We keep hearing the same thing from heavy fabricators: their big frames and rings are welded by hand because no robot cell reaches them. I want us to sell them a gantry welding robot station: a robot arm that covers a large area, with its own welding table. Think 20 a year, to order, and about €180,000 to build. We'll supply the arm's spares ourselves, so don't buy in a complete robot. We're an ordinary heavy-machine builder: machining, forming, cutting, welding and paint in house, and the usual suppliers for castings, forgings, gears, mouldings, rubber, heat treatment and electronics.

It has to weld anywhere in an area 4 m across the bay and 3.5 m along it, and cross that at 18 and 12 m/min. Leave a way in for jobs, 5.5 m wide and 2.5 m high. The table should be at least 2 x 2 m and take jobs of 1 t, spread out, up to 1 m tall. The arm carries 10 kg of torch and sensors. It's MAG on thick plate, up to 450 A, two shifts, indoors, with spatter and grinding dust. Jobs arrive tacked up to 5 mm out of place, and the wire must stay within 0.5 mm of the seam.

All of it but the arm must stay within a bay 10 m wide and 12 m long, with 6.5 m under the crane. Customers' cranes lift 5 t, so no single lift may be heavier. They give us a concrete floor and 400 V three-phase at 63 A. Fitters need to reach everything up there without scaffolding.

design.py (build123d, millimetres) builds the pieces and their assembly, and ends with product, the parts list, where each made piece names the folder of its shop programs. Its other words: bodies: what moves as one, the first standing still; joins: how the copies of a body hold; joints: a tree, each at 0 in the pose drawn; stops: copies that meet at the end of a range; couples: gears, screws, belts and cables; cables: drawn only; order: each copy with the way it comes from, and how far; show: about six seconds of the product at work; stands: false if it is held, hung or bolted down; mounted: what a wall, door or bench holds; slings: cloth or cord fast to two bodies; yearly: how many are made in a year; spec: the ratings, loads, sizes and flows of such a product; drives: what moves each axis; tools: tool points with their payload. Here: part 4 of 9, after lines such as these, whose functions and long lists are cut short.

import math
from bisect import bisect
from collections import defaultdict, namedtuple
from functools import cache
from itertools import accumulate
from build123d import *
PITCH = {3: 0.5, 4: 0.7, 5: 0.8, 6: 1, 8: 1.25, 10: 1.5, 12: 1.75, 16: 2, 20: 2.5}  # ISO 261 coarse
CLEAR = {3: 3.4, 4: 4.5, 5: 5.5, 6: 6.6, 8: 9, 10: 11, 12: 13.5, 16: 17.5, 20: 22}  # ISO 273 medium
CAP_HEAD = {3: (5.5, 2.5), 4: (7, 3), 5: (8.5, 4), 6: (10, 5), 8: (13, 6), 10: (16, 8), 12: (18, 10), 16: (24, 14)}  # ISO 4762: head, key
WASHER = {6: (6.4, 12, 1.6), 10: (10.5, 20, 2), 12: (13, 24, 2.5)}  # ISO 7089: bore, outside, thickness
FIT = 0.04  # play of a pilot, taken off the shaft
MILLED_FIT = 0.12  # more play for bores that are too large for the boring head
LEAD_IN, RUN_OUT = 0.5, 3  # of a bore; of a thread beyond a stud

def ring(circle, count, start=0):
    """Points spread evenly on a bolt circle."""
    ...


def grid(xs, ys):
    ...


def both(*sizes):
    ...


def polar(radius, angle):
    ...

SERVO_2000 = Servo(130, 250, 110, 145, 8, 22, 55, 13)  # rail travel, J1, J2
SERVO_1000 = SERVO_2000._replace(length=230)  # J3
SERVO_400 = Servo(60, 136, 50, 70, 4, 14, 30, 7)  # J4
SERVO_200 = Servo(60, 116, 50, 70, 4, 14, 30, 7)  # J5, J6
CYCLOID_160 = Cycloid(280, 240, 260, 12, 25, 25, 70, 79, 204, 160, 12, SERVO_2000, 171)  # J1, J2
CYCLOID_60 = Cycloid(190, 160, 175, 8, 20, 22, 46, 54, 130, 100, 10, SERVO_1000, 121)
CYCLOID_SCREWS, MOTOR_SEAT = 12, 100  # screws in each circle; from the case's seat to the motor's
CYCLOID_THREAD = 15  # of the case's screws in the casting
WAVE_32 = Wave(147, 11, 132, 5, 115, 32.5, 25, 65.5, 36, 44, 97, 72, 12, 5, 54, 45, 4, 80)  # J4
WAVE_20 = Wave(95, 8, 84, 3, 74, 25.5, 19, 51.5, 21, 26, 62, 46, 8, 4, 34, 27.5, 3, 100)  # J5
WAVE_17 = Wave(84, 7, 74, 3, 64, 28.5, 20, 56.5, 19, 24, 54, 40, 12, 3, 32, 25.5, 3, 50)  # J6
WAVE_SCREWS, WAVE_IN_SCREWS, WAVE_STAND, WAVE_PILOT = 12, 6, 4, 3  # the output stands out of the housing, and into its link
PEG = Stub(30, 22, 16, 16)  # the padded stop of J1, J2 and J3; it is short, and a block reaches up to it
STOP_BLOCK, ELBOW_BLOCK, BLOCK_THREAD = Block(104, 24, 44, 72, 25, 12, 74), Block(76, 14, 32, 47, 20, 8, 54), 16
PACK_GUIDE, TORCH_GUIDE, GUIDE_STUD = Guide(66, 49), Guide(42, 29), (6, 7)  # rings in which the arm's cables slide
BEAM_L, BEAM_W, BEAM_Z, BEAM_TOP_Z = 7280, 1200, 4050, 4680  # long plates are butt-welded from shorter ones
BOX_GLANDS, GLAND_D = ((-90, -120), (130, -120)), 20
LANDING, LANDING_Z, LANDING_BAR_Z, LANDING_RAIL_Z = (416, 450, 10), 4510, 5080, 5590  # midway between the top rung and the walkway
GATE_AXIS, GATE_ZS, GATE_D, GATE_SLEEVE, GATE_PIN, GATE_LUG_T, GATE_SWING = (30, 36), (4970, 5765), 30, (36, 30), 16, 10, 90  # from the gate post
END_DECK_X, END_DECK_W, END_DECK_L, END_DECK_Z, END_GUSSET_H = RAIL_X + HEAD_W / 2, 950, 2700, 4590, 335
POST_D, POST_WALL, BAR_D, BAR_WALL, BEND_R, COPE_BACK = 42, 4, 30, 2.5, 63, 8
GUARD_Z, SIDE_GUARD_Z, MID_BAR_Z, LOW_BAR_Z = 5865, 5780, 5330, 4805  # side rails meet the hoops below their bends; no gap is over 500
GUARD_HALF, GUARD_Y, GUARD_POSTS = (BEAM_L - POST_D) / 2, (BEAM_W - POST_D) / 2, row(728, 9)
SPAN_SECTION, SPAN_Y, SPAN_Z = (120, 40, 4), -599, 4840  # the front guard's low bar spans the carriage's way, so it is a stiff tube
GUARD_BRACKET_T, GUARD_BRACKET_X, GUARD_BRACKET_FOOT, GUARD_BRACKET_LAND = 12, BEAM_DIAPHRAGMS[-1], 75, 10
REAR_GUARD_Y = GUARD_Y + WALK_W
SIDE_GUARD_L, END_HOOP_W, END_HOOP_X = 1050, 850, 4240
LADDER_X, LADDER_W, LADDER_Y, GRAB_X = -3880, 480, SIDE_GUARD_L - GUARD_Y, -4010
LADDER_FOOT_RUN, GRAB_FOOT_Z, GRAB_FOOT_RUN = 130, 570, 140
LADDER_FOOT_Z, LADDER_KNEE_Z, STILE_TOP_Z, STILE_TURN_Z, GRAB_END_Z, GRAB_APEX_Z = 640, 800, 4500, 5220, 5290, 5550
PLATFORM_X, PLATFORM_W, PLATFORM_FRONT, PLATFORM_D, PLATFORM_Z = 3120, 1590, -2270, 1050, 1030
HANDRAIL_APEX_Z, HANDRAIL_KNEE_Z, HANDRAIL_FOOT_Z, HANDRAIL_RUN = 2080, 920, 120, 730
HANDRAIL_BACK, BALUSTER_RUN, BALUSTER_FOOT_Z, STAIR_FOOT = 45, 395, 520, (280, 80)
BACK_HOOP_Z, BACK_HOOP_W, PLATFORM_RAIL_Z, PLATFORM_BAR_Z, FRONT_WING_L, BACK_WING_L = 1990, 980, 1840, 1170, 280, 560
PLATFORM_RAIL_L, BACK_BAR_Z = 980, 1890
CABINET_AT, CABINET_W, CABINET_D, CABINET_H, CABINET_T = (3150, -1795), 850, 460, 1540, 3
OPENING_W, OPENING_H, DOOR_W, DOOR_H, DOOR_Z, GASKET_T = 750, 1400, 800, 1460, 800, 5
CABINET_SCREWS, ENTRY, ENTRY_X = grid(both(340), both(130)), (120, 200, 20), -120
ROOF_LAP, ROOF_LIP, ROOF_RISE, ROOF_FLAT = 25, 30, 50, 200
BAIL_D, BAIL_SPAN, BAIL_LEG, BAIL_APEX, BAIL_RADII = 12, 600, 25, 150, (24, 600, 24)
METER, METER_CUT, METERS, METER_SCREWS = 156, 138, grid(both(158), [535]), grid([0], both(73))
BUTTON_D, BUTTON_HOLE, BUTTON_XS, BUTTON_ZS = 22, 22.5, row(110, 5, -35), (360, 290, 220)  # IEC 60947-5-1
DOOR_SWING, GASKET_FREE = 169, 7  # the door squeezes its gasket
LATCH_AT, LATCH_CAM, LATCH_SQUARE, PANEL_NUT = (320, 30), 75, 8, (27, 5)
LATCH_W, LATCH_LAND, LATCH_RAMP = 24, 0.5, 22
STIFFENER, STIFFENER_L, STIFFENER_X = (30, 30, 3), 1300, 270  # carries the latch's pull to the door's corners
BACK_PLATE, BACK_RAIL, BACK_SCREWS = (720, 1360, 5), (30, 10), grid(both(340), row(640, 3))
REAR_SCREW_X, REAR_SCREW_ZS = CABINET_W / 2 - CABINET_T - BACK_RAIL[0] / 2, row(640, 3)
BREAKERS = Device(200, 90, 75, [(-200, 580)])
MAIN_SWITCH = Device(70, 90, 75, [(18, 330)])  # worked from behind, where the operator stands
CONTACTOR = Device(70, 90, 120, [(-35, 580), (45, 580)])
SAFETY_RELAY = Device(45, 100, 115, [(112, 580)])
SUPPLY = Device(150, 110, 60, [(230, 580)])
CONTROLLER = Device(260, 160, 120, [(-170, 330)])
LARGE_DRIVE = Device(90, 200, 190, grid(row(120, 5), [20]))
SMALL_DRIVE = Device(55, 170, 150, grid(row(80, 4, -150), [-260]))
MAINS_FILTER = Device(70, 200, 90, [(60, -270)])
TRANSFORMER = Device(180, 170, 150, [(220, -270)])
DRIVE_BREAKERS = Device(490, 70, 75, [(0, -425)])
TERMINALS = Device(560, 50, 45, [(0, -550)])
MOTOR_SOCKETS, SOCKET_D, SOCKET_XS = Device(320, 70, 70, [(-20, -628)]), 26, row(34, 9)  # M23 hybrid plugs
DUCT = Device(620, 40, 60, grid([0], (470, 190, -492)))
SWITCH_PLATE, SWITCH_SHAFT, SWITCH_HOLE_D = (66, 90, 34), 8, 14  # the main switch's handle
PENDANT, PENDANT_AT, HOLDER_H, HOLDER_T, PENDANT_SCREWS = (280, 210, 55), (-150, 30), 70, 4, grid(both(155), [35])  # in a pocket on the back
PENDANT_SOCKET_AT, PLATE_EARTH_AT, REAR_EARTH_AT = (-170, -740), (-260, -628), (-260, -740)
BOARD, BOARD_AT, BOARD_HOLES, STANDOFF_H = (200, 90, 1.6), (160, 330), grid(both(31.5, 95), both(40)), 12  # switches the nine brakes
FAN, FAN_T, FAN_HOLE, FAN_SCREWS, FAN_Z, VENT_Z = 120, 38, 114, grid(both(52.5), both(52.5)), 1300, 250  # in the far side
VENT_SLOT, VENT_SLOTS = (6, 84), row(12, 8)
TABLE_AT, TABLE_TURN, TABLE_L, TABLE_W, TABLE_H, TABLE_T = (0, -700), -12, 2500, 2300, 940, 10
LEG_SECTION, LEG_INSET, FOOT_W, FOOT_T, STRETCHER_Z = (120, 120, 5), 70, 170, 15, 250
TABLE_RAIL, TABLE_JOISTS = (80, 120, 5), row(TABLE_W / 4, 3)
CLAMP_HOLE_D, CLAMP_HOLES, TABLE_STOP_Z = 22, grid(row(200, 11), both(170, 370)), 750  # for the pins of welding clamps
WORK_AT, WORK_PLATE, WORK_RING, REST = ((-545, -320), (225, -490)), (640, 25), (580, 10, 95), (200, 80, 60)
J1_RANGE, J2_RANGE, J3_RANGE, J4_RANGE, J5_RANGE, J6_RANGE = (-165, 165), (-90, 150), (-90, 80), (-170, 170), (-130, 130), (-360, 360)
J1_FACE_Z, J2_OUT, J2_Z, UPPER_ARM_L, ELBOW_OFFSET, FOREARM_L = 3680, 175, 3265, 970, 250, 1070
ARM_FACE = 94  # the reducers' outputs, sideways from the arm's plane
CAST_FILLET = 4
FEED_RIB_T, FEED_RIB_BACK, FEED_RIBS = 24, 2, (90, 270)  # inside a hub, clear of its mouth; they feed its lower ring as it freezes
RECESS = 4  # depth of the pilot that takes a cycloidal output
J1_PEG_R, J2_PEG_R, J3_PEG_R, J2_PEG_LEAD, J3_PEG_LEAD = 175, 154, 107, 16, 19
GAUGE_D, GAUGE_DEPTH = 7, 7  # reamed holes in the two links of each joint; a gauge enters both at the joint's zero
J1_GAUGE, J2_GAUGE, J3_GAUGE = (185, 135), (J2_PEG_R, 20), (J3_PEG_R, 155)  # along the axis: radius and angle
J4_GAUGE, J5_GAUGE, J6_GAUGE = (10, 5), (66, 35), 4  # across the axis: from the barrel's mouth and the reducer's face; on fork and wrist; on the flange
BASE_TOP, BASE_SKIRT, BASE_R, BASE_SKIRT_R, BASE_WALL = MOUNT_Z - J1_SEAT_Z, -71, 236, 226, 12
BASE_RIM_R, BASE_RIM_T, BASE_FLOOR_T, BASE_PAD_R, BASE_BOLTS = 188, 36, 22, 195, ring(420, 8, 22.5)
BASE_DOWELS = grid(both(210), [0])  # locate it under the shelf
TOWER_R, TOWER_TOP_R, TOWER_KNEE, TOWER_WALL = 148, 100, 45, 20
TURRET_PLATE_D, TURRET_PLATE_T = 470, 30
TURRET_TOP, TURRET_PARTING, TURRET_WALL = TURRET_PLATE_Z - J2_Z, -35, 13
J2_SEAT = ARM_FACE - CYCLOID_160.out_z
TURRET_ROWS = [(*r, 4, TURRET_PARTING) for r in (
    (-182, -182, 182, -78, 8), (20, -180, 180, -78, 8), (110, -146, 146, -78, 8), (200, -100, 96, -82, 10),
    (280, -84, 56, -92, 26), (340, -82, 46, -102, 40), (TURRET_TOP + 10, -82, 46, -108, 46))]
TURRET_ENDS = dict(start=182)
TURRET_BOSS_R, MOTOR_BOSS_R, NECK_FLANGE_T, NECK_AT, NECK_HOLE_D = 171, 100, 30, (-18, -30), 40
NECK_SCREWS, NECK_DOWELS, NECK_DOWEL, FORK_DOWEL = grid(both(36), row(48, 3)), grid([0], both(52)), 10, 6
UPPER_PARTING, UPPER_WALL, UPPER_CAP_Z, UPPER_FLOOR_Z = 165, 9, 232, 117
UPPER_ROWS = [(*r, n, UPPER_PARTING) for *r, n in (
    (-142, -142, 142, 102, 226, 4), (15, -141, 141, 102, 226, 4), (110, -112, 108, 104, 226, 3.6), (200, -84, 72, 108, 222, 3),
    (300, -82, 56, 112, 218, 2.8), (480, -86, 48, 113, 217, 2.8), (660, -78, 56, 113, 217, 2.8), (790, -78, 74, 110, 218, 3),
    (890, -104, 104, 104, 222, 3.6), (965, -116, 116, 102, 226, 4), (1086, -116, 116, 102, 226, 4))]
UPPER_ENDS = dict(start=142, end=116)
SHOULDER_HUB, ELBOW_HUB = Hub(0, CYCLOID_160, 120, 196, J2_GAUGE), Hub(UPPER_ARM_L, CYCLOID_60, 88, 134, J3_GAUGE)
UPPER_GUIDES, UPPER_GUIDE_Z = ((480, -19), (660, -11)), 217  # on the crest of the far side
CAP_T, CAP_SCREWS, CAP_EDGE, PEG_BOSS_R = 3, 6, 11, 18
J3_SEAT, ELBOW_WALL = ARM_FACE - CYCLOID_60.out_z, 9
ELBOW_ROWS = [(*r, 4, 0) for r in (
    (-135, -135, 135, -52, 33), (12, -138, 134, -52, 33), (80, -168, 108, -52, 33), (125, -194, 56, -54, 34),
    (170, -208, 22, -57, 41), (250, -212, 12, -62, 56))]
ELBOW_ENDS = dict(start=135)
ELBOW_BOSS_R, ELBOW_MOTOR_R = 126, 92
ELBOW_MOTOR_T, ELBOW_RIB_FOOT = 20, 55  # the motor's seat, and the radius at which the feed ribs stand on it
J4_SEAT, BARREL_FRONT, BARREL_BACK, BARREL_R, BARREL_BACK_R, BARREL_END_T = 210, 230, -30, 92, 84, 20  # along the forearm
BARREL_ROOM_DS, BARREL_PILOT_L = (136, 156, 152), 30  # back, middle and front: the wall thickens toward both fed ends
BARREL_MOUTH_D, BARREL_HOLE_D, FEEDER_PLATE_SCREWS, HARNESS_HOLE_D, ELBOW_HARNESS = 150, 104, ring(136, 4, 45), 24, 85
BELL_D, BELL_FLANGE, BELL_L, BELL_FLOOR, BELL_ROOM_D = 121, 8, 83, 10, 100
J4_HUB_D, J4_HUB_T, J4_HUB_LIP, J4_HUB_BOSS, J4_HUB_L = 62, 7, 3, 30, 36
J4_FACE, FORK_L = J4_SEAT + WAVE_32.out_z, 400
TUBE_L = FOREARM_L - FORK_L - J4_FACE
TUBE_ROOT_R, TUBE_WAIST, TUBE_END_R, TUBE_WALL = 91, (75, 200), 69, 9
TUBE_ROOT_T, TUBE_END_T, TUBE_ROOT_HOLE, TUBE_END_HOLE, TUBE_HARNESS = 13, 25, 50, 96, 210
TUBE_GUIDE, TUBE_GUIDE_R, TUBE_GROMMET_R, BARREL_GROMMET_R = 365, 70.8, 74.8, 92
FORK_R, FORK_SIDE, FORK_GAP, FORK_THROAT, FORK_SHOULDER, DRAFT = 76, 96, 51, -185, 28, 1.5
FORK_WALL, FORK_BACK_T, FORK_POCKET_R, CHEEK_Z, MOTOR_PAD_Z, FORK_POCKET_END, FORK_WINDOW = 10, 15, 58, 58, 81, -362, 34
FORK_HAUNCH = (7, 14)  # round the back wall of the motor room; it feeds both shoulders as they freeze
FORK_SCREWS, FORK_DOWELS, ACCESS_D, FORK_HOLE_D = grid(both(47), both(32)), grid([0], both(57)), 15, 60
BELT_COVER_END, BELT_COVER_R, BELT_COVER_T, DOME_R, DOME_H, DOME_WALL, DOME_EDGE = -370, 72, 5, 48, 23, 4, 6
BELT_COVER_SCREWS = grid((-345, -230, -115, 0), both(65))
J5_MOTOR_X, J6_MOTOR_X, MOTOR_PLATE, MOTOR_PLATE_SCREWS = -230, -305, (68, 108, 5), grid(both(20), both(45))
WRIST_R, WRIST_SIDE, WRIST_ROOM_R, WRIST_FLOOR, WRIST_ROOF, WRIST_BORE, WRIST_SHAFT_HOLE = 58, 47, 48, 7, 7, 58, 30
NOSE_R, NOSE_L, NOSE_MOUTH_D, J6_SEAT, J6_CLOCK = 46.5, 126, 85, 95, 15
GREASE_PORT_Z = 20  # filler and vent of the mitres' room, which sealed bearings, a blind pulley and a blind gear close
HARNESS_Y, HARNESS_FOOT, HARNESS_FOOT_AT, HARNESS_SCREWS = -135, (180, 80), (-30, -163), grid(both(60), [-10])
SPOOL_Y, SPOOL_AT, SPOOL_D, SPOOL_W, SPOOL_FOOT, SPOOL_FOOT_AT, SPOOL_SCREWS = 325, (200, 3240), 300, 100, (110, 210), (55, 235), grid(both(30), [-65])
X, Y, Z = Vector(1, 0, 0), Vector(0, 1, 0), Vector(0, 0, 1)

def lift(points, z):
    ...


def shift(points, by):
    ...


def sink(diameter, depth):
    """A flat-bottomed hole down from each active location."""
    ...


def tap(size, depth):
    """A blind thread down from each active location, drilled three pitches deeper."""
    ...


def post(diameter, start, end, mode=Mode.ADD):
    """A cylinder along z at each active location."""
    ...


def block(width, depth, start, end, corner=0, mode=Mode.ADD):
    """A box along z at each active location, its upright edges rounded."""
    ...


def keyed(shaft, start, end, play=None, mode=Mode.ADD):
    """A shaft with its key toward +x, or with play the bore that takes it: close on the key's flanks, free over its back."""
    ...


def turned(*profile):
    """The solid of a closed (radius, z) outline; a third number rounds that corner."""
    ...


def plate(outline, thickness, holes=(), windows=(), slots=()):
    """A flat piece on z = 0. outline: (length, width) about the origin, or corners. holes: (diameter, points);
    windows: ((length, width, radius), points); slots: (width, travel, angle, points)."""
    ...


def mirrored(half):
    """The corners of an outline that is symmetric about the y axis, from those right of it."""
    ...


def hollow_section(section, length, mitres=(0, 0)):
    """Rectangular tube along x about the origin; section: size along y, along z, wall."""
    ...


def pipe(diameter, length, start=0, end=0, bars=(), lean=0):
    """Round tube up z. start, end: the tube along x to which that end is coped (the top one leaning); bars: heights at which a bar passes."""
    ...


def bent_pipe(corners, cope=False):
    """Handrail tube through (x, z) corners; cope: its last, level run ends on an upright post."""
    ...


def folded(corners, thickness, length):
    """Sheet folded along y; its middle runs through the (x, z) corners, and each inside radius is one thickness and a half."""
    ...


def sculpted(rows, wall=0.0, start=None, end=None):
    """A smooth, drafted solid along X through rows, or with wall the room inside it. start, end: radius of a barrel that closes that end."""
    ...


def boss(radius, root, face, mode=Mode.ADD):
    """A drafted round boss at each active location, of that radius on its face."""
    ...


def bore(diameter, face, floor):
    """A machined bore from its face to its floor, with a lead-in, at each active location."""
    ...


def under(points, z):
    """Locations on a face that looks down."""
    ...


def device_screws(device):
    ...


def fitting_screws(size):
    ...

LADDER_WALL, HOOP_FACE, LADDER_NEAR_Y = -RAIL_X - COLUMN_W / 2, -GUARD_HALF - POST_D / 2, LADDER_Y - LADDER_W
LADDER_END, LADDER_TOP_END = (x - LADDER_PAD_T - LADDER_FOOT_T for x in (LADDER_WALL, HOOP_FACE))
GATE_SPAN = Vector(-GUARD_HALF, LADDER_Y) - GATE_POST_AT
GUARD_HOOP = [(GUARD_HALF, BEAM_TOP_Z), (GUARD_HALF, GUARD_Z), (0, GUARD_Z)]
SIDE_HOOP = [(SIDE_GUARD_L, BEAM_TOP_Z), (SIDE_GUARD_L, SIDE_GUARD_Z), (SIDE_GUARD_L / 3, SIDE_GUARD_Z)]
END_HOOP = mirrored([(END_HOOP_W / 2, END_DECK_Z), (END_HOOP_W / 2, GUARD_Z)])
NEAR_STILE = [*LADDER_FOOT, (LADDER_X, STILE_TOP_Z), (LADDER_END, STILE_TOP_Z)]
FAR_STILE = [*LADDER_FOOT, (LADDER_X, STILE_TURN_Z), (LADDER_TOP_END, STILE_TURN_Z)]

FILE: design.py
GRAB_RAIL = [(LADDER_END, GRAB_FOOT_Z), (LADDER_WALL - GRAB_FOOT_RUN, GRAB_FOOT_Z), (GRAB_X, LADDER_KNEE_Z), (GRAB_X, GRAB_APEX_Z),
             (LADDER_WALL - GRAB_FOOT_RUN, GRAB_END_Z), (LADDER_TOP_END, GRAB_END_Z)]
LANDING_HOOP = [(POST_D / 2 - LANDING[0], LANDING_Z), (POST_D / 2 - LANDING[0], LANDING_RAIL_Z), (0, LANDING_RAIL_Z)]
HANDRAIL = [(0, PLATFORM_Z), (0, HANDRAIL_APEX_Z), (HANDRAIL_RUN, HANDRAIL_KNEE_Z), (HANDRAIL_RUN, HANDRAIL_FOOT_Z)]
BACK_HOOP = mirrored([(BACK_HOOP_W / 2, PLATFORM_Z), (BACK_HOOP_W / 2, BACK_HOOP_Z)])
FRONT_WING, BACK_WING = ([(-length, PLATFORM_Z), (-length, z), (0, z)] for length, z in ((FRONT_WING_L, PLATFORM_RAIL_Z), (BACK_WING_L, BACK_BAR_Z)))
BAIL = [(-BAIL_SPAN / 2, 0), (-BAIL_SPAN / 2, BAIL_LEG), (0, BAIL_APEX), (BAIL_SPAN / 2, BAIL_LEG), (BAIL_SPAN / 2, 0)]
HANDRAIL_SLOPE = math.atan2(HANDRAIL_APEX_Z - HANDRAIL_KNEE_Z, HANDRAIL_RUN)

Pipe = namedtuple("Pipe", "diameter length start end bars lean", defaults=(0, 0, (), 0))
GUARD_POST = Pipe(POST_D, GUARD_Z - BEAM_TOP_Z, 0, POST_D, [MID_BAR_Z - BEAM_TOP_Z])
GATE_POST = Pipe(POST_D, GUARD_Z - BEAM_TOP_Z)  # closes the walkway's end but for the gate
LANDING_BAR = Pipe(BAR_D, LANDING[0] - POST_D / 2, POST_D, POST_D)
GUARD_HANGER = Pipe(POST_D, GUARD_Z - SPAN_Z - SPAN_SECTION[1], 0, POST_D, [MID_BAR_Z - SPAN_Z - SPAN_SECTION[1]])
GUARD_BAR = Pipe(BAR_D, GUARD_HALF, 0, POST_D)
SIDE_POST = Pipe(POST_D, SIDE_GUARD_Z - BEAM_TOP_Z, 0, POST_D, [LOW_BAR_Z - BEAM_TOP_Z, MID_BAR_Z - BEAM_TOP_Z])
SIDE_BAR = Pipe(BAR_D, SIDE_GUARD_L, POST_D, POST_D)
SIDE_RAIL = Pipe(POST_D, SIDE_GUARD_L / 3, POST_D)
END_POST = Pipe(POST_D, GUARD_Z - END_DECK_Z, 0, POST_D, [LOW_BAR_Z - END_DECK_Z, MID_BAR_Z - END_DECK_Z])
END_BAR = Pipe(BAR_D, END_HOOP_W, POST_D, POST_D)
OUTER_POST = Pipe(POST_D, SIDE_GUARD_Z - END_DECK_Z, 0, POST_D, [LOW_BAR_Z - END_DECK_Z, MID_BAR_Z - END_DECK_Z])
OUTER_RAIL = Pipe(POST_D, GUARD_Y + REAR_GUARD_Y, POST_D, POST_D)
OUTER_BAR = OUTER_RAIL._replace(diameter=BAR_D)
RUNG = Pipe(BAR_D, LADDER_W, POST_D, POST_D)
LADDER_STAY = Pipe(POST_D, LADDER_END - LADDER_X, 0, POST_D)
GRAB_LINK = Pipe(BAR_D, LADDER_X - GRAB_X, POST_D, POST_D)
PLATFORM_POST = Pipe(POST_D, PLATFORM_RAIL_Z - PLATFORM_Z, 0, POST_D, [PLATFORM_BAR_Z - PLATFORM_Z])
BACK_POST = Pipe(POST_D, BACK_HOOP_Z - PLATFORM_Z, 0, POST_D, [PLATFORM_BAR_Z - PLATFORM_Z, BACK_BAR_Z - PLATFORM_Z])
PLATFORM_RAIL = Pipe(POST_D, PLATFORM_RAIL_L, POST_D, POST_D)
PLATFORM_BAR = PLATFORM_RAIL._replace(diameter=BAR_D)
BALUSTER = Pipe(POST_D, HANDRAIL_APEX_Z - BALUSTER_RUN * math.tan(HANDRAIL_SLOPE) - BALUSTER_FOOT_Z, 0, POST_D, (), -math.degrees(HANDRAIL_SLOPE))


def make_guard_post():
    return pipe(*GUARD_POST)


def make_gate_post():
    return pipe(*GATE_POST)


def make_guard_hanger():
    return pipe(*GUARD_HANGER)


def make_guard_bar():
    return pipe(*GUARD_BAR)


def make_low_bar():
    return hollow_section(SPAN_SECTION, 2 * GUARD_BRACKET_X - GUARD_BRACKET_T)


def make_landing_bar():
    return pipe(*LANDING_BAR)


def make_side_post():
    return pipe(*SIDE_POST)


def make_side_bar():
    return pipe(*SIDE_BAR)


def make_side_rail():
    return pipe(*SIDE_RAIL)


def make_end_post():
    return pipe(*END_POST)


def make_end_bar():
    return pipe(*END_BAR)


def make_outer_post():
    return pipe(*OUTER_POST)


def make_outer_rail():
    return pipe(*OUTER_RAIL)


def make_outer_bar():
    return pipe(*OUTER_BAR)


def make_rung():
    return pipe(*RUNG)


def make_ladder_stay():
    return pipe(*LADDER_STAY)


def make_grab_link():
    return pipe(*GRAB_LINK)


def make_platform_post():
    return pipe(*PLATFORM_POST)


def make_back_post():
    return pipe(*BACK_POST)


def make_platform_rail():
    return pipe(*PLATFORM_RAIL)


def make_platform_bar():
    return pipe(*PLATFORM_BAR)


def make_baluster():
    return pipe(*BALUSTER)


def make_guard_hoop():
    return bent_pipe(GUARD_HOOP)


def make_side_hoop():
    return bent_pipe(SIDE_HOOP)


def make_end_hoop():
    return bent_pipe(END_HOOP)


def make_near_stile():
    return bent_pipe(NEAR_STILE)


def make_far_stile():
    return bent_pipe(FAR_STILE)


def make_grab_rail():
    return bent_pipe(GRAB_RAIL)


def make_handrail():
    return bent_pipe(HANDRAIL)


def make_back_hoop():
    return bent_pipe(BACK_HOOP)


def make_front_wing():
    return bent_pipe(FRONT_WING, cope=True)


def make_back_wing():
    return bent_pipe(BACK_WING, cope=True)


def make_landing_hoop():
    return bent_pipe(LANDING_HOOP, cope=True)


def make_gate_hinge():
    """A pin between two lugs that fit the gate post; the spring and the switch are inside."""
    low, high = GATE_ZS[0] - GATE_SLEEVE[1], GATE_ZS[1] + GATE_SLEEVE[1] + 0.2
    with BuildPart() as part:
        for z in (low - GATE_LUG_T, high):
            with BuildSketch(Plane.XY.offset(z)):
                SlotCenterPoint(Vector(GATE_AXIS) / 2, GATE_AXIS, GATE_SLEEVE[0])
                Circle(POST_D / 2, mode=Mode.SUBTRACT)
            extrude(amount=GATE_LUG_T)
        with Locations(GATE_AXIS):
            post(GATE_PIN, low, high)
    return part.part


def make_gate():
    """About its hinge; shut, it lies against the side guard."""
    reach, (low, high) = GATE_SPAN.length - GATE_AXIS[0], GATE_ZS
    with BuildPart() as part:
        with BuildLine(Plane.XZ) as path:
            FilletPolyline((0, low), (reach, low), (reach, high), (0, high), radius=BEND_R)
        with BuildSketch(Plane((0, 0, low), z_dir=X)):
            Circle(GATE_D / 2)
        sweep(path=path.wire())
        with Locations(Plane((0, 0, (low + high) / 2), z_dir=X)):
            post(GATE_D, 0, reach)
        for diameter, mode in ((GATE_SLEEVE[0], Mode.ADD), (GATE_PIN + 0.2, Mode.SUBTRACT)):
            post(diameter, low - GATE_SLEEVE[1], high + GATE_SLEEVE[1], mode)
    return part.part


# ======== Control cabinet
CABINET_INSIDE = CABINET_D - 2 * CABINET_T

DEVICES = {"Main switch": MAIN_SWITCH, "Breakers": BREAKERS, "Contactor": CONTACTOR, "Safety relay": SAFETY_RELAY, "Power supply": SUPPLY, "Controller": CONTROLLER,
           "Large drive": LARGE_DRIVE, "Small drive": SMALL_DRIVE, "Mains filter": MAINS_FILTER, "Transformer": TRANSFORMER,
           "Drive breakers": DRIVE_BREAKERS, "Terminals": TERMINALS, "Motor sockets": MOTOR_SOCKETS, "Wiring duct": DUCT}
ROOF_CORNERS = mirrored([(CABINET_D / 2 + ROOF_LAP, 1), (CABINET_D / 2 + ROOF_LAP, ROOF_LIP), (ROOF_FLAT / 2, ROOF_LIP + ROOF_RISE)])


def make_cabinet_floor():
    return plate((CABINET_W - 2 * CABINET_T, CABINET_INSIDE), CABINET_T, [(CLEAR[8], CABINET_SCREWS)], [(ENTRY, [(ENTRY_X, 0)])])


def make_cabinet_top():
    return plate((CABINET_W - 2 * CABINET_T, CABINET_INSIDE), CABINET_T)


def make_cabinet_side():
    return plate((CABINET_INSIDE, CABINET_H), CABINET_T)


def make_cabinet_fan_side():
    fan, vent = FAN_Z - CABINET_H / 2, VENT_Z - CABINET_H / 2
    return plate((CABINET_INSIDE, CABINET_H), CABINET_T, [(CLEAR[4], shift(FAN_SCREWS, (0, fan)))],
                 slots=[(*VENT_SLOT, 0, grid([0], [z + dz for z in (fan, vent) for dz in VENT_SLOTS]))])


def make_cabinet_back():
    """As seen from the door."""
    holes = [(CLEAR[5], grid(both(REAR_SCREW_X), REAR_SCREW_ZS)), (SWITCH_HOLE_D, MAIN_SWITCH.places), (GLAND_D + 0.5, [PENDANT_SOCKET_AT]),
             (4, shift(fitting_screws(SWITCH_PLATE), MAIN_SWITCH.places[0]) + shift(PENDANT_SCREWS, PENDANT_AT))]
    return plate((CABINET_W, CABINET_H), CABINET_T, [(size, shift(points, (0, DOOR_Z - CABINET_H / 2))) for size, points in holes])


def make_cabinet_front():
    return plate((CABINET_W, CABINET_H), CABINET_T, windows=[((OPENING_W, OPENING_H, 10), [(0, DOOR_Z - CABINET_H / 2)])])


def make_door():
    return plate((DOOR_W, DOOR_H), CABINET_T, [(BUTTON_HOLE, grid(BUTTON_XS, BUTTON_ZS) + [LATCH_AT]), (3, [p for at in METERS for p in shift(METER_SCREWS, at)])],
                 [((METER_CUT, METER_CUT, 0.5), METERS)])


def make_door_stiffener():
    return hollow_section(STIFFENER, STIFFENER_L)


def make_door_gasket():
    return plate((DOOR_W - 10, DOOR_H - 10), GASKET_FREE, windows=[((OPENING_W + 10, OPENING_H + 20, 10), [(0, 0)])])


def make_latch_tongue():
    """The ramps along its sides draw the door onto its gasket."""
    half, square = LATCH_W / 2, LATCH_SQUARE + 0.4
    foot = half - (CABINET_T - LATCH_LAND) / math.tan(math.radians(LATCH_RAMP))
    with BuildPart() as part:
        add(plate([(-half, -half), (LATCH_CAM, -half), (LATCH_CAM, half), (-half, half)], CABINET_T, windows=[((square, square, 0.3), [(0, 0)])]))
        with BuildSketch(Plane.YZ):
            Polygon((foot, CABINET_T), (half, LATCH_LAND), (half, CABINET_T), align=None)
            mirror(about=Plane.YZ)
        extrude(amount=LATCH_CAM, both=True, mode=Mode.SUBTRACT)
    return part.part


def make_roof():
    return folded(ROOF_CORNERS, CABINET_T, CABINET_W + 2 * ROOF_LAP)


def make_roof_gable():
    (eave, _), _, (ridge, top) = ROOF_CORNERS[:3]
    inside = CABINET_T / 2
    return plate(mirrored([(eave - inside, 0), (eave - inside, ROOF_LIP - 4 * inside), (eave - 4 * inside, ROOF_LIP - inside), (ridge - inside, top - inside)]), CABINET_T)


def make_bail():
    with BuildPart() as part:
        with BuildLine(Plane.XZ) as path:
            FilletPolyline(*BAIL, radius=BAIL_RADII)
        with BuildSketch(), Locations(BAIL[0]):
            Circle(BAIL_D / 2)
        sweep(path=path.wire())
    return part.part


def make_back_rail():
    return plate((BACK_PLATE[1], BACK_RAIL[0]), BACK_RAIL[1], [(5, grid(REAR_SCREW_ZS, [0]))])


def make_back_plate():
    screws = [p for device in DEVICES.values() for at in device.places for p in shift(device_screws(device), at)]
    return plate(BACK_PLATE[:2], BACK_PLATE[2], [(CLEAR[5], BACK_SCREWS), (5, screws), (6, [PLATE_EARTH_AT]), (SWITCH_HOLE_D, MAIN_SWITCH.places),
                                                 (4.2, shift(BOARD_HOLES, BOARD_AT))])


def make_brake_board():
    return plate(BOARD[:2], BOARD[2], [(3.2, BOARD_HOLES)])


# ======== Table
LEG_X, LEG_Y = TABLE_L / 2 - LEG_INSET, TABLE_W / 2 - LEG_INSET
LEG_L = TABLE_H - TABLE_T - FOOT_T


def make_table_top():
    return plate((TABLE_L, TABLE_W / 2), TABLE_T, [(CLAMP_HOLE_D, CLAMP_HOLES)])


def make_table_leg():
    return hollow_section(LEG_SECTION, LEG_L)


def make_table_foot():
    return plate((FOOT_W, FOOT_W), FOOT_T, [(CLEAR[10], [(0, 0), *grid(both(FOOT_W / 2 - 13), both(FOOT_W / 2 - 13))])])


def make_table_long_rail():
    return hollow_section(TABLE_RAIL, 2 * LEG_X - LEG_SECTION[0])


def make_table_short_rail():
    return hollow_section(TABLE_RAIL, 2 * LEG_Y - LEG_SECTION[0])


def make_table_joist():
    return hollow_section(TABLE_RAIL, 2 * LEG_X - TABLE_RAIL[0])


def make_work_rest():
    return plate(REST[:2], REST[2])


# ======== Arm: each casting is its skin less its cored room, then machined
def motor_seat(servo, seat, wall):
    """Pilot and threads of a motor that stands on a face which looks down."""
    bore(servo.pilot, seat, seat + wall)
    with Locations(*under(ring(servo.circle, 4, 45), seat)):
        tap(servo.screw, 14)


def reducer_seat(unit, seat):
    """Pilot and threads of a cycloidal reducer that stands on a face which looks up."""
    bore(unit.pilot + MILLED_FIT, seat, seat - unit.below - 1)
    with Locations(*lift(ring(unit.circle, CYCLOID_SCREWS), seat)):
        tap(unit.screw, math.ceil(CYCLOID_THREAD + 1.5 * PITCH[unit.screw]))


def feed_ribs(start, end, reach):
    """The ribs between the two rings of a hub; their free edge runs between two (radius, z), and their back lies beyond the wall."""
    with BuildPart() as rib:
        with BuildSketch(Plane.XZ):
            Polygon(start, (reach, start[1]), (reach, end[1]), end, align=None)
        extrude(amount=FEED_RIB_T / 2, both=True)
        fillet(rib.faces().sort_by(Axis.X)[0].edges().filter_by(Axis.Y, reverse=True), CAST_FILLET)
    return [Rot(0, 0, angle) * rib.part for angle in FEED_RIBS]


def stop_block(stop):
    """Lies flat; its foot's sole on y = 0."""
    with BuildPart() as part:
        add(plate(mirrored([(stop.length / 2, 0), (stop.length / 2, stop.foot), (stop.stem / 2, stop.foot), (stop.stem / 2, stop.height)]), stop.thickness))
        with Locations(*[Plane((x, stop.foot, stop.thickness / 2), z_dir=Y) for x in both(stop.pitch / 2)]):
            sink(CLEAR[stop.screw], stop.foot)
    return part.part


def make_stop_block():
    return stop_block(STOP_BLOCK)


def make_elbow_stop_block():
    return stop_block(ELBOW_BLOCK)


def block_screws(stop, radius, angles):
    return [Rot(0, 0, angle) * Pos(radius, y) for angle in angles for y in both(stop.pitch / 2)]


def block_threads(stop, radius, angles, seat):
    with Locations(*[place * Pos(0, 0, seat) for place in block_screws(stop, radius, angles)]):
        tap(stop.screw, BLOCK_THREAD + 1.5 * PITCH[stop.screw])


BASE_SLOPE = (BASE_R - BASE_SKIRT_R) / (BASE_TOP - BASE_SKIRT)
BASE_PEG = polar(J1_PEG_R, -90)


def base_radius(z):
    return BASE_SKIRT_R + BASE_SLOPE * (z - BASE_SKIRT)


def base_room():
    """The room of the base's skirt, its tower and its drum, in one."""
    pilot, rim = CYCLOID_160.pilot / 2, BASE_TOP - BASE_RIM_T
    seat, mouth = MOTOR_SEAT - TOWER_WALL, SERVO_2000.pilot / 2
    skirt, relief = BASE_SKIRT_R - BASE_WALL, BASE_FLOOR_T - BASE_WALL - 4
    return turned((0, BASE_SKIRT), (skirt, BASE_SKIRT), (skirt, relief, CAST_FILLET), (BASE_PAD_R, relief, CAST_FILLET), (BASE_PAD_R, 0), (pilot, 0), (pilot, CYCLOID_160.below + 1),
                  (pilot + 5, CYCLOID_160.below + 1), (pilot + 5, TOWER_KNEE - 5), (TOWER_TOP_R - TOWER_WALL, seat), (mouth + 4, seat), (mouth + 4, MOTOR_SEAT - 5),
                  (mouth, MOTOR_SEAT - 5), (mouth, MOTOR_SEAT), (TOWER_TOP_R, MOTOR_SEAT), (TOWER_R, TOWER_KNEE, CAST_FILLET), (TOWER_R, BASE_FLOOR_T, CAST_FILLET),
                  (base_radius(BASE_FLOOR_T) - BASE_WALL, BASE_FLOOR_T, CAST_FILLET), (base_radius(rim) - BASE_WALL, rim - BASE_RIM_T, CAST_FILLET), (BASE_RIM_R, rim, CAST_FILLET),
                  (BASE_RIM_R, BASE_TOP), (0, BASE_TOP))


def make_arm_base():
    with BuildPart() as part:
        add(turned((0, BASE_SKIRT), (BASE_SKIRT_R, BASE_SKIRT), (BASE_R, BASE_TOP), (0, BASE_TOP)))
        add(base_room(), mode=Mode.SUBTRACT)
        with Locations(*lift(BASE_BOLTS, BASE_TOP)):
            tap(16, 28)
        with Locations(*lift(BASE_DOWELS, BASE_TOP)):
            sink(NECK_DOWEL, 16)
        with Locations(*lift(ring(SERVO_2000.circle, 4, 45), MOTOR_SEAT)):
            tap(SERVO_2000.screw, 14)
        with Locations(*under(ring(CYCLOID_160.circle, CYCLOID_SCREWS), 0)):
            tap(CYCLOID_160.screw, 18)
        with Locations(*under([BASE_PEG], 0)):
            sink(PEG.stud, BASE_FLOOR_T)
        with Locations(*under([polar(J1_GAUGE[0], J1_GAUGE[1] - 90)], 0)):
            sink(GAUGE_D, GAUGE_DEPTH)
    return part.part


def on_plate(points):
    """Points of the turret's neck, as forward and sideways on its plate."""
    return shift(points, (J2_OUT + NECK_AT[0], NECK_AT[1]))


J1_BLOCKS = [180]
J2_BLOCKS = [180 - angle for angle in (J2_RANGE[0] - J2_PEG_LEAD, J2_RANGE[1] + J2_PEG_LEAD)]
J3_BLOCKS = [180 + angle for angle in (J3_RANGE[0] - J3_PEG_LEAD, J3_RANGE[1] + J3_PEG_LEAD)]
DRESS_SCREWS = shift(HARNESS_SCREWS, HARNESS_FOOT_AT) + shift(SPOOL_SCREWS, SPOOL_FOOT_AT)


def make_turret_plate():
    with BuildPart() as part:
        post(TURRET_PLATE_D, 0, TURRET_PLATE_T)
        chamfer(part.edges().filter_by(GeomType.CIRCLE), 2)
        bore(CYCLOID_160.out_d, TURRET_PLATE_T, TURRET_PLATE_T - RECESS)
        Hole(NECK_HOLE_D / 2 + 5)
        with Locations(*ring(CYCLOID_160.out_circle, CYCLOID_SCREWS)):
            Hole(CLEAR[CYCLOID_160.out_screw] / 2)
        with Locations(*lift(on_plate(NECK_SCREWS), TURRET_PLATE_T)):
            sink(CLEAR[12], TURRET_PLATE_T)
            sink(CAP_HEAD[12][0] + 2, 13)
        with Locations(*under(on_plate(NECK_DOWELS), 0)):
            sink(NECK_DOWEL, 16)
        block_threads(STOP_BLOCK, J1_PEG_R, J1_BLOCKS, TURRET_PLATE_T)
        with Locations(polar(*J1_GAUGE)):
            Hole(GAUGE_D / 2)
        with Locations(*under(DRESS_SCREWS, 0)):
            tap(8, 16)
    return part.part


def on_neck(points):
    return [Plane((TURRET_TOP, y, z), z_dir=X) for y, z in shift(points, NECK_AT)]


@cache
def turret_skin():
    with BuildPart() as part:
        add(sculpted(TURRET_ROWS, **TURRET_ENDS))
        boss(TURRET_BOSS_R, TURRET_PARTING + 5, J2_SEAT)
        boss(MOTOR_BOSS_R, TURRET_PARTING - 5, J2_SEAT - MOTOR_SEAT)
    return part.part


@cache
def turret_room():
    with BuildPart() as part:
        add(sculpted(TURRET_ROWS, TURRET_WALL, **TURRET_ENDS))
        split(bisect_by=Plane((TURRET_TOP - NECK_FLANGE_T, 0, 0), z_dir=-X))
        post(2 * TURRET_BOSS_R + 10, J2_SEAT - CYCLOID_160.below - 1, J2_SEAT + 20, Mode.SUBTRACT)
        post(2 * MOTOR_BOSS_R, J2_SEAT - MOTOR_SEAT, J2_SEAT - MOTOR_SEAT + 24, Mode.SUBTRACT)
    return part.part


def make_turret():
    with BuildPart() as part:
        add(turret_skin())
        split(bisect_by=Plane((TURRET_TOP, 0, 0), z_dir=-X))
        add(turret_room(), mode=Mode.SUBTRACT)
        reducer_seat(CYCLOID_160, J2_SEAT)
        motor_seat(SERVO_2000, J2_SEAT - MOTOR_SEAT, 24)
        block_threads(STOP_BLOCK, J2_PEG_R, J2_BLOCKS, J2_SEAT)
        with Locations((*polar(J2_GAUGE[0], J2_GAUGE[1] + 180), J2_SEAT)):
            sink(GAUGE_D, GAUGE_DEPTH)
        with Locations(*on_neck(NECK_SCREWS)):
            tap(12, 21)
        with Locations(*on_neck(NECK_DOWELS)):
            sink(NECK_DOWEL, 16)
        with Locations(*on_neck([(0, 0)])):
            sink(NECK_HOLE_D, NECK_FLANGE_T + 1)
    return part.part


HUBS = ((SHOULDER_HUB, J2_PEG_R), (ELBOW_HUB, -J3_PEG_R))  # each with its peg, along the arm
UPPER_FACE, SPOT_FACE_Z = ARM_FACE - RECESS, UPPER_FLOOR_Z - 2


def cap_screws(hub):
    return ring(2 * (hub.boss_r - CAP_EDGE), CAP_SCREWS)


def peg_lobe(hub, reach, root, face, grown=0.0):
    """The drafted lobe of a hub that carries its stop peg."""
    with BuildPart() as part:
        for z in (root, face):
            with BuildSketch(Plane.XY.offset(z)):
                with Locations((hub.x + 0.85 * reach, 0)):
                    SlotCenterToCenter(0.3 * abs(reach), 2 * (PEG_BOSS_R + grown + abs(z - face) * math.tan(math.radians(DRAFT))))
        loft()
    return part.part


@cache
def upper_arm_skin():
    with BuildPart() as part:
        add(sculpted(UPPER_ROWS, **UPPER_ENDS))
        for hub, reach in HUBS:
            with Locations((hub.x, 0)):
                boss(hub.boss_r, UPPER_PARTING - 5, UPPER_FACE)
                boss(hub.boss_r, UPPER_PARTING + 5, UPPER_CAP_Z)
            add(peg_lobe(hub, reach, UPPER_PARTING - 10, UPPER_FACE))
    return part.part


@cache
def upper_arm_room():
    with BuildPart() as part:
        add(sculpted(UPPER_ROWS, UPPER_WALL, **UPPER_ENDS))
        for hub, reach in HUBS:
            with Locations((hub.x, 0)):
                post(2 * hub.boss_r + 8, UPPER_FACE, UPPER_FLOOR_Z, Mode.SUBTRACT)
                post(2 * hub.boss_r + 8, UPPER_CAP_Z - 17, UPPER_CAP_Z, Mode.SUBTRACT)
                edge = hub.opening / 2 + FEED_RIB_BACK
                add(feed_ribs((edge, UPPER_FACE), (edge, UPPER_CAP_Z), 2 * hub.boss_r), mode=Mode.SUBTRACT)
                post(hub.opening, UPPER_FLOOR_Z, UPPER_CAP_Z + 1)
                post(hub.reducer.out_circle / 2, UPPER_FACE - 1, UPPER_FLOOR_Z)
    return part.part


def make_upper_arm():
    with BuildPart() as part:
        add(upper_arm_skin())
        add(upper_arm_room(), mode=Mode.SUBTRACT)
        for hub, reach in HUBS:
            unit = hub.reducer
            with Locations((hub.x, 0)):
                bore(unit.out_d + MILLED_FIT, UPPER_FACE, ARM_FACE)
                with Locations(*lift(ring(unit.out_circle, CYCLOID_SCREWS), UPPER_FLOOR_Z)):
                    sink(CLEAR[unit.out_screw], UPPER_FLOOR_Z - UPPER_FACE)
                    sink(WASHER[unit.out_screw][1] + 1, UPPER_FLOOR_Z - SPOT_FACE_Z)
                with Locations(*lift(cap_screws(hub), UPPER_CAP_Z)):
                    tap(5, 10)
                with Locations(*under([(reach, 0)], UPPER_FACE)):
                    tap(PEG.stud, PEG.stud_length + RUN_OUT)
                with Locations(*under([polar(*hub.gauge)], UPPER_FACE)):
                    sink(GAUGE_D, UPPER_PARTING - UPPER_FACE)
        with Locations(*lift(UPPER_GUIDES, UPPER_GUIDE_Z + 1)):
            sink(GUIDE_STUD[0], 2 * UPPER_WALL)
    return part.part


def cap(hub):
    with BuildPart() as part:
        post(2 * hub.boss_r - 2, 0, CAP_T)
        with Locations(*cap_screws(hub)):
            Hole(CLEAR[5] / 2)
    return part.part


def make_shoulder_cap():
    return cap(SHOULDER_HUB)


def make_elbow_cap():
    return cap(ELBOW_HUB)


BARREL = Plane((ELBOW_OFFSET, 0, 0), x_dir=X, z_dir=-Y)  # the forearm's frame in the elbow
BELL_SEAT = J4_SEAT - BELL_FLANGE


@cache
def elbow_skin():
    with BuildPart() as part:
        add(sculpted(ELBOW_ROWS, **ELBOW_ENDS))
        boss(ELBOW_BOSS_R, 5, J3_SEAT)
        boss(ELBOW_MOTOR_R, -5, J3_SEAT - MOTOR_SEAT)
        with Locations(BARREL.location * Rot(0, 0, 90)):
            add(turned((0, BARREL_BACK), (BARREL_BACK_R, BARREL_BACK), (BARREL_R, BELL_SEAT / 2), (BARREL_R, BARREL_FRONT), (0, BARREL_FRONT)))
    return part.part


@cache
def elbow_room():
    wall, pilot = BARREL_BACK + BARREL_END_T, BELL_SEAT - BARREL_PILOT_L
    floor, roof = J3_SEAT - MOTOR_SEAT + ELBOW_MOTOR_T, J3_SEAT - CYCLOID_60.below - 1
    with BuildPart() as part:
        add(sculpted(ELBOW_ROWS, ELBOW_WALL, **ELBOW_ENDS))
        split(bisect_by=Plane((0, -pilot, 0), z_dir=Y))
        post(2 * ELBOW_BOSS_R + 10, roof, J3_SEAT + 20, Mode.SUBTRACT)
        post(2 * ELBOW_MOTOR_R, J3_SEAT - MOTOR_SEAT, floor, Mode.SUBTRACT)
        add(feed_ribs((ELBOW_RIB_FOOT, J3_SEAT - MOTOR_SEAT), (CYCLOID_60.pilot / 2 + FEED_RIB_BACK, roof), 2 * ELBOW_BOSS_R), mode=Mode.SUBTRACT)
        with Locations(BARREL.location * Rot(0, 0, 90)):
            add(turned((0, BARREL_BACK - 1), (BARREL_HOLE_D / 2, BARREL_BACK - 1), (BARREL_HOLE_D / 2, wall),
                       *[(d / 2, z) for d, z in zip(BARREL_ROOM_DS, (wall, BELL_SEAT / 2, pilot + 1))], (0, pilot + 1)))
    return part.part


def make_elbow():
    with BuildPart() as part:
        add(elbow_skin())
        add(elbow_room(), mode=Mode.SUBTRACT)
        reducer_seat(CYCLOID_60, J3_SEAT)
        motor_seat(SERVO_1000, J3_SEAT - MOTOR_SEAT, ELBOW_MOTOR_T)
        block_threads(ELBOW_BLOCK, J3_PEG_R, J3_BLOCKS, J3_SEAT)
        with Locations((*polar(*J3_GAUGE), J3_SEAT), Plane((ELBOW_OFFSET + BARREL_R, J4_GAUGE[0] - BARREL_FRONT, 0), z_dir=X)):
            sink(GAUGE_D, GAUGE_DEPTH)
        with Locations(BARREL):
            bore(BARREL_MOUTH_D, BARREL_FRONT, BELL_SEAT)
            bore(BELL_D, BELL_SEAT, BELL_SEAT - BARREL_PILOT_L)
            with Locations(*lift(ring(WAVE_32.circle, WAVE_SCREWS), BELL_SEAT)):
                tap(WAVE_32.screw, 13)
            with Locations(*under(FEEDER_PLATE_SCREWS, BARREL_BACK)):
                tap(6, 12)
            with Locations(Plane((BARREL_R + 1, 0, ELBOW_HARNESS), z_dir=X)):
                sink(HARNESS_HOLE_D, BARREL_R / 3)
    return part.part


def make_motor_bell():
    """Joins the J4 motor to its strain wave unit, in that unit's frame."""
    floor, pilot = BELL_FLOOR - BELL_L, (BELL_D - MILLED_FIT) / 2
    with BuildPart() as part:
        post(WAVE_32.od, -BELL_FLANGE, 0)
        add(turned((0, 0), (pilot, 0), (pilot, LEAD_IN - BELL_L), (pilot - LEAD_IN, -BELL_L), (0, -BELL_L)))
        bore(WAVE_32.body, 0, -WAVE_32.depth - 1)
        post(BELL_ROOM_D, floor, 0, Mode.SUBTRACT)
        Hole(SERVO_400.pilot / 2)
        with Locations(*ring(WAVE_32.circle, WAVE_SCREWS)):
            sink(CLEAR[WAVE_32.screw], BELL_FLANGE)
        with Locations(*lift(ring(SERVO_400.circle, 4, 45), floor)):
            sink(SERVO_400.screw, BELL_FLOOR)
    return part.part


def make_motor_hub():
    """Its face on the wave generator lies on z = 0."""
    with BuildPart() as part:
        post(J4_HUB_D, -J4_HUB_T, J4_HUB_LIP)
        post(J4_HUB_BOSS, -J4_HUB_L, 0)
        bore(WAVE_32.in_d, J4_HUB_LIP, 0)
        keyed(SERVO_400.shaft, -J4_HUB_L, 0, FIT, Mode.SUBTRACT)
        with Locations(*ring(WAVE_32.in_circle, WAVE_IN_SCREWS)):
            sink(CLEAR[WAVE_32.in_screw], J4_HUB_T)
    return part.part


def tube_profile(wall, start, end):
    """The forearm's side, as (radius, z), from start to end."""
    waist, at = TUBE_WAIST
    return [(TUBE_ROOT_R - wall, start), (TUBE_ROOT_R - wall - 2, at / 4), (waist - wall, at), (TUBE_END_R - wall, end)]


def forearm_room():
    end = TUBE_L - TUBE_END_T
    return turned((0, -WAVE_PILOT), (TUBE_ROOT_HOLE / 2, -WAVE_PILOT), (TUBE_ROOT_HOLE / 2, TUBE_ROOT_T),
                  *[(*corner, CAST_FILLET) for corner in tube_profile(TUBE_WALL, TUBE_ROOT_T, end)],
                  (TUBE_END_HOLE / 2, end), (TUBE_END_HOLE / 2, TUBE_L), (0, TUBE_L))


def make_forearm():
    with BuildPart() as part:
        add(turned((0, -WAVE_PILOT), *tube_profile(0, -WAVE_PILOT, TUBE_L), (0, TUBE_L)))
        add(forearm_room(), mode=Mode.SUBTRACT)
        bore(WAVE_32.out_d, -WAVE_PILOT, 0)
        with Locations(*lift(ring(WAVE_32.out_circle, WAVE_32.out_count), TUBE_ROOT_T)):
            sink(CLEAR[WAVE_32.out_screw], TUBE_ROOT_T)
        with Locations(*lift(FORK_SCREWS, TUBE_L)):
            tap(8, 17)
        with Locations(*lift(FORK_DOWELS, TUBE_L)):
            sink(FORK_DOWEL, 12)
        with Locations(Plane((TUBE_WAIST[0] + 2, 0, TUBE_HARNESS), z_dir=X)):
            sink(HARNESS_HOLE_D, 3 * TUBE_WALL)
        with Locations(Plane((-TUBE_GUIDE_R - 1, 0, TUBE_GUIDE), z_dir=-X)):
            sink(GUIDE_STUD[0], 2 * TUBE_WALL)
        with Locations(Plane((TUBE_ROOT_R, 0, J4_GAUGE[1]), z_dir=X)):
            sink(GAUGE_D, GAUGE_DEPTH)
    return part.part


def nosed(radius, back):
    """A sketch that is round about the origin and square at x = back."""
    with BuildSketch() as outline:
        Circle(radius)
        with Locations((back / 2, 0)):
            Rectangle(-back, 2 * radius)
    return outline.sketch


FORK_INSIDE, MOTOR_PADS = FORK_BACK_T - FORK_L, ((J5_MOTOR_X, -1), (J6_MOTOR_X, 1))


@cache
def fork_skin(stock=0.0):
    """With stock, as cast: wider, longer, and drafted on its joint face."""
    side, back, shoulder = FORK_SIDE + stock, -FORK_L - stock, FORK_SIDE - FORK_SHOULDER - stock
    with BuildPart() as part:
        for z in (-side, 0, side):
            with BuildSketch(Plane.XY.offset(z)):
                add(nosed(FORK_R - abs(z) * math.tan(math.radians(DRAFT)), back - 10))
        loft(ruled=True)
        with BuildSketch(Plane.XZ):
            Polygon((2 * FORK_R, -2 * side), (2 * FORK_R, 2 * side), (back + 2 * side - shoulder, 2 * side), (back, shoulder),
                    *([(back - stock, 0)] if stock else []), (back, -shoulder), (back + 2 * side - shoulder, -2 * side), align=None)
        extrude(amount=2 * FORK_R, both=True, mode=Mode.INTERSECT)
    return part.part


@cache
def fork_room(stock=0.0, beyond=0.0):
    """The throat, the belt pockets and the motor room; stock stays on the seats, and the pockets run on beyond the sides."""
    side, front = FORK_SIDE + beyond, FORK_THROAT - FORK_WALL
    with BuildPart() as part:
        with Locations((FORK_THROAT + FORK_L / 2, 0)):
            block(FORK_L, 3 * FORK_R, -FORK_GAP, FORK_GAP)
        for x, (y, z) in ((FORK_INSIDE, FORK_HAUNCH), (FORK_INSIDE + max(FORK_HAUNCH), (0, 0)), (front, (0, 0))):
            with BuildSketch(Plane.YZ.offset(x)):
                Rectangle(2 * (FORK_R - FORK_WALL - 2 - y), 2 * (MOTOR_PAD_Z - FORK_WALL - z))
        loft(ruled=True)
        with Locations(((FORK_POCKET_END + front) / 2, 0)):
            block(front - FORK_POCKET_END, 2 * FORK_WINDOW, -FORK_SIDE, FORK_SIDE, FORK_WALL / 2)
        for way in (-1, 1):
            for back, floor in ((FORK_POCKET_END, MOTOR_PAD_Z), (FORK_THROAT, CHEEK_Z)):
                with BuildSketch(Plane.XY.offset(way * (floor + stock))) as pocket:
                    add(nosed(FORK_POCKET_R, back))
                    fillet(pocket.vertices().group_by(Axis.X)[0], FORK_WALL)
                extrude(amount=way * (side - floor - stock))
        post(WAVE_20.body - 2 * stock, -FORK_SIDE, FORK_SIDE)
        with Locations(Plane((FORK_INSIDE, 0, 0), z_dir=X)):
            post(FORK_HOLE_D, -FORK_BACK_T - beyond, 0)
    return part.part


def on_fork(points, x):
    return [Plane((x, y, z), z_dir=X) for y, z in points]


def make_fork():
    with BuildPart() as part:
        add(fork_skin())
        add(fork_room(), mode=Mode.SUBTRACT)
        for motor, way in MOTOR_PADS:
            with Locations(Rot(90 - 90 * way, 0, 0)):
                with Locations(*lift(BELT_COVER_SCREWS, FORK_SIDE)):
                    tap(4, 9)
                with Locations(*lift(shift(MOTOR_PLATE_SCREWS, (motor, 0)), MOTOR_PAD_Z)):
                    sink(4, FORK_WALL)
                with Locations(*lift(ring(WAVE_20.circle, WAVE_SCREWS), CHEEK_Z)):
                    sink(WAVE_20.screw, CHEEK_Z - FORK_GAP)
        with Locations(*on_fork(FORK_SCREWS, FORK_INSIDE)):
            sink(CLEAR[8], FORK_BACK_T)
        with Locations(*[Plane((-FORK_L, y, z), z_dir=-X) for y, z in FORK_DOWELS]):
            sink(FORK_DOWEL, 11)
        with Locations(*on_fork(FORK_SCREWS, FORK_THROAT)):
            sink(ACCESS_D, FORK_WALL)
        with Locations(Plane((0, FORK_R, J5_GAUGE[0]), z_dir=Y)):
            sink(GAUGE_D, GAUGE_DEPTH + 2)
    return part.part


DOME_L = -J6_MOTOR_X - 10  # between the centres of the dome's ends


def belt_cover_outline():
    with BuildSketch() as outline:
        add(nosed(BELT_COVER_R, BELT_COVER_END))
        fillet(outline.vertices().group_by(Axis.X)[0], FORK_WALL)
    return outline.sketch


def make_belt_cover():
    with BuildPart() as part:
        extrude(belt_cover_outline(), BELT_COVER_T)
        with BuildSketch():
            with Locations((-DOME_L / 2, 0)):
                SlotCenterToCenter(DOME_L, 2 * DOME_R)
        extrude(amount=DOME_H)
        fillet(part.faces().sort_by(Axis.Z)[-1].edges(), DOME_EDGE)
        with BuildSketch():
            with Locations((-DOME_L / 2, 0)):
                SlotCenterToCenter(DOME_L, 2 * (DOME_R - DOME_WALL))
        extrude(amount=DOME_H - DOME_WALL, mode=Mode.SUBTRACT)
        with Locations(*lift(BELT_COVER_SCREWS, BELT_COVER_T)):
            sink(CLEAR[4], BELT_COVER_T)
    return part.part


def make_motor_plate():
    return plate(MOTOR_PLATE[:2], MOTOR_PLATE[2], [(SERVO_200.pilot + 0.3, [(0, 0)]), (SERVO_200.screw, ring(SERVO_200.circle, 4, 45))],
                 slots=[(CLEAR[4], 4, 0, MOTOR_PLATE_SCREWS)])


NOSE = Plane((0, 0, 0), x_dir=-Y, z_dir=X)  # the tool's frame in the wrist

WRIST_FACE, J6_SCREWS = -WRIST_SIDE - 2, ring(WAVE_17.circle, WAVE_SCREWS, J6_CLOCK)
WRIST_PORTS = [Plane((-WRIST_R, 0, z), z_dir=-X) for z in both(GREASE_PORT_Z)]
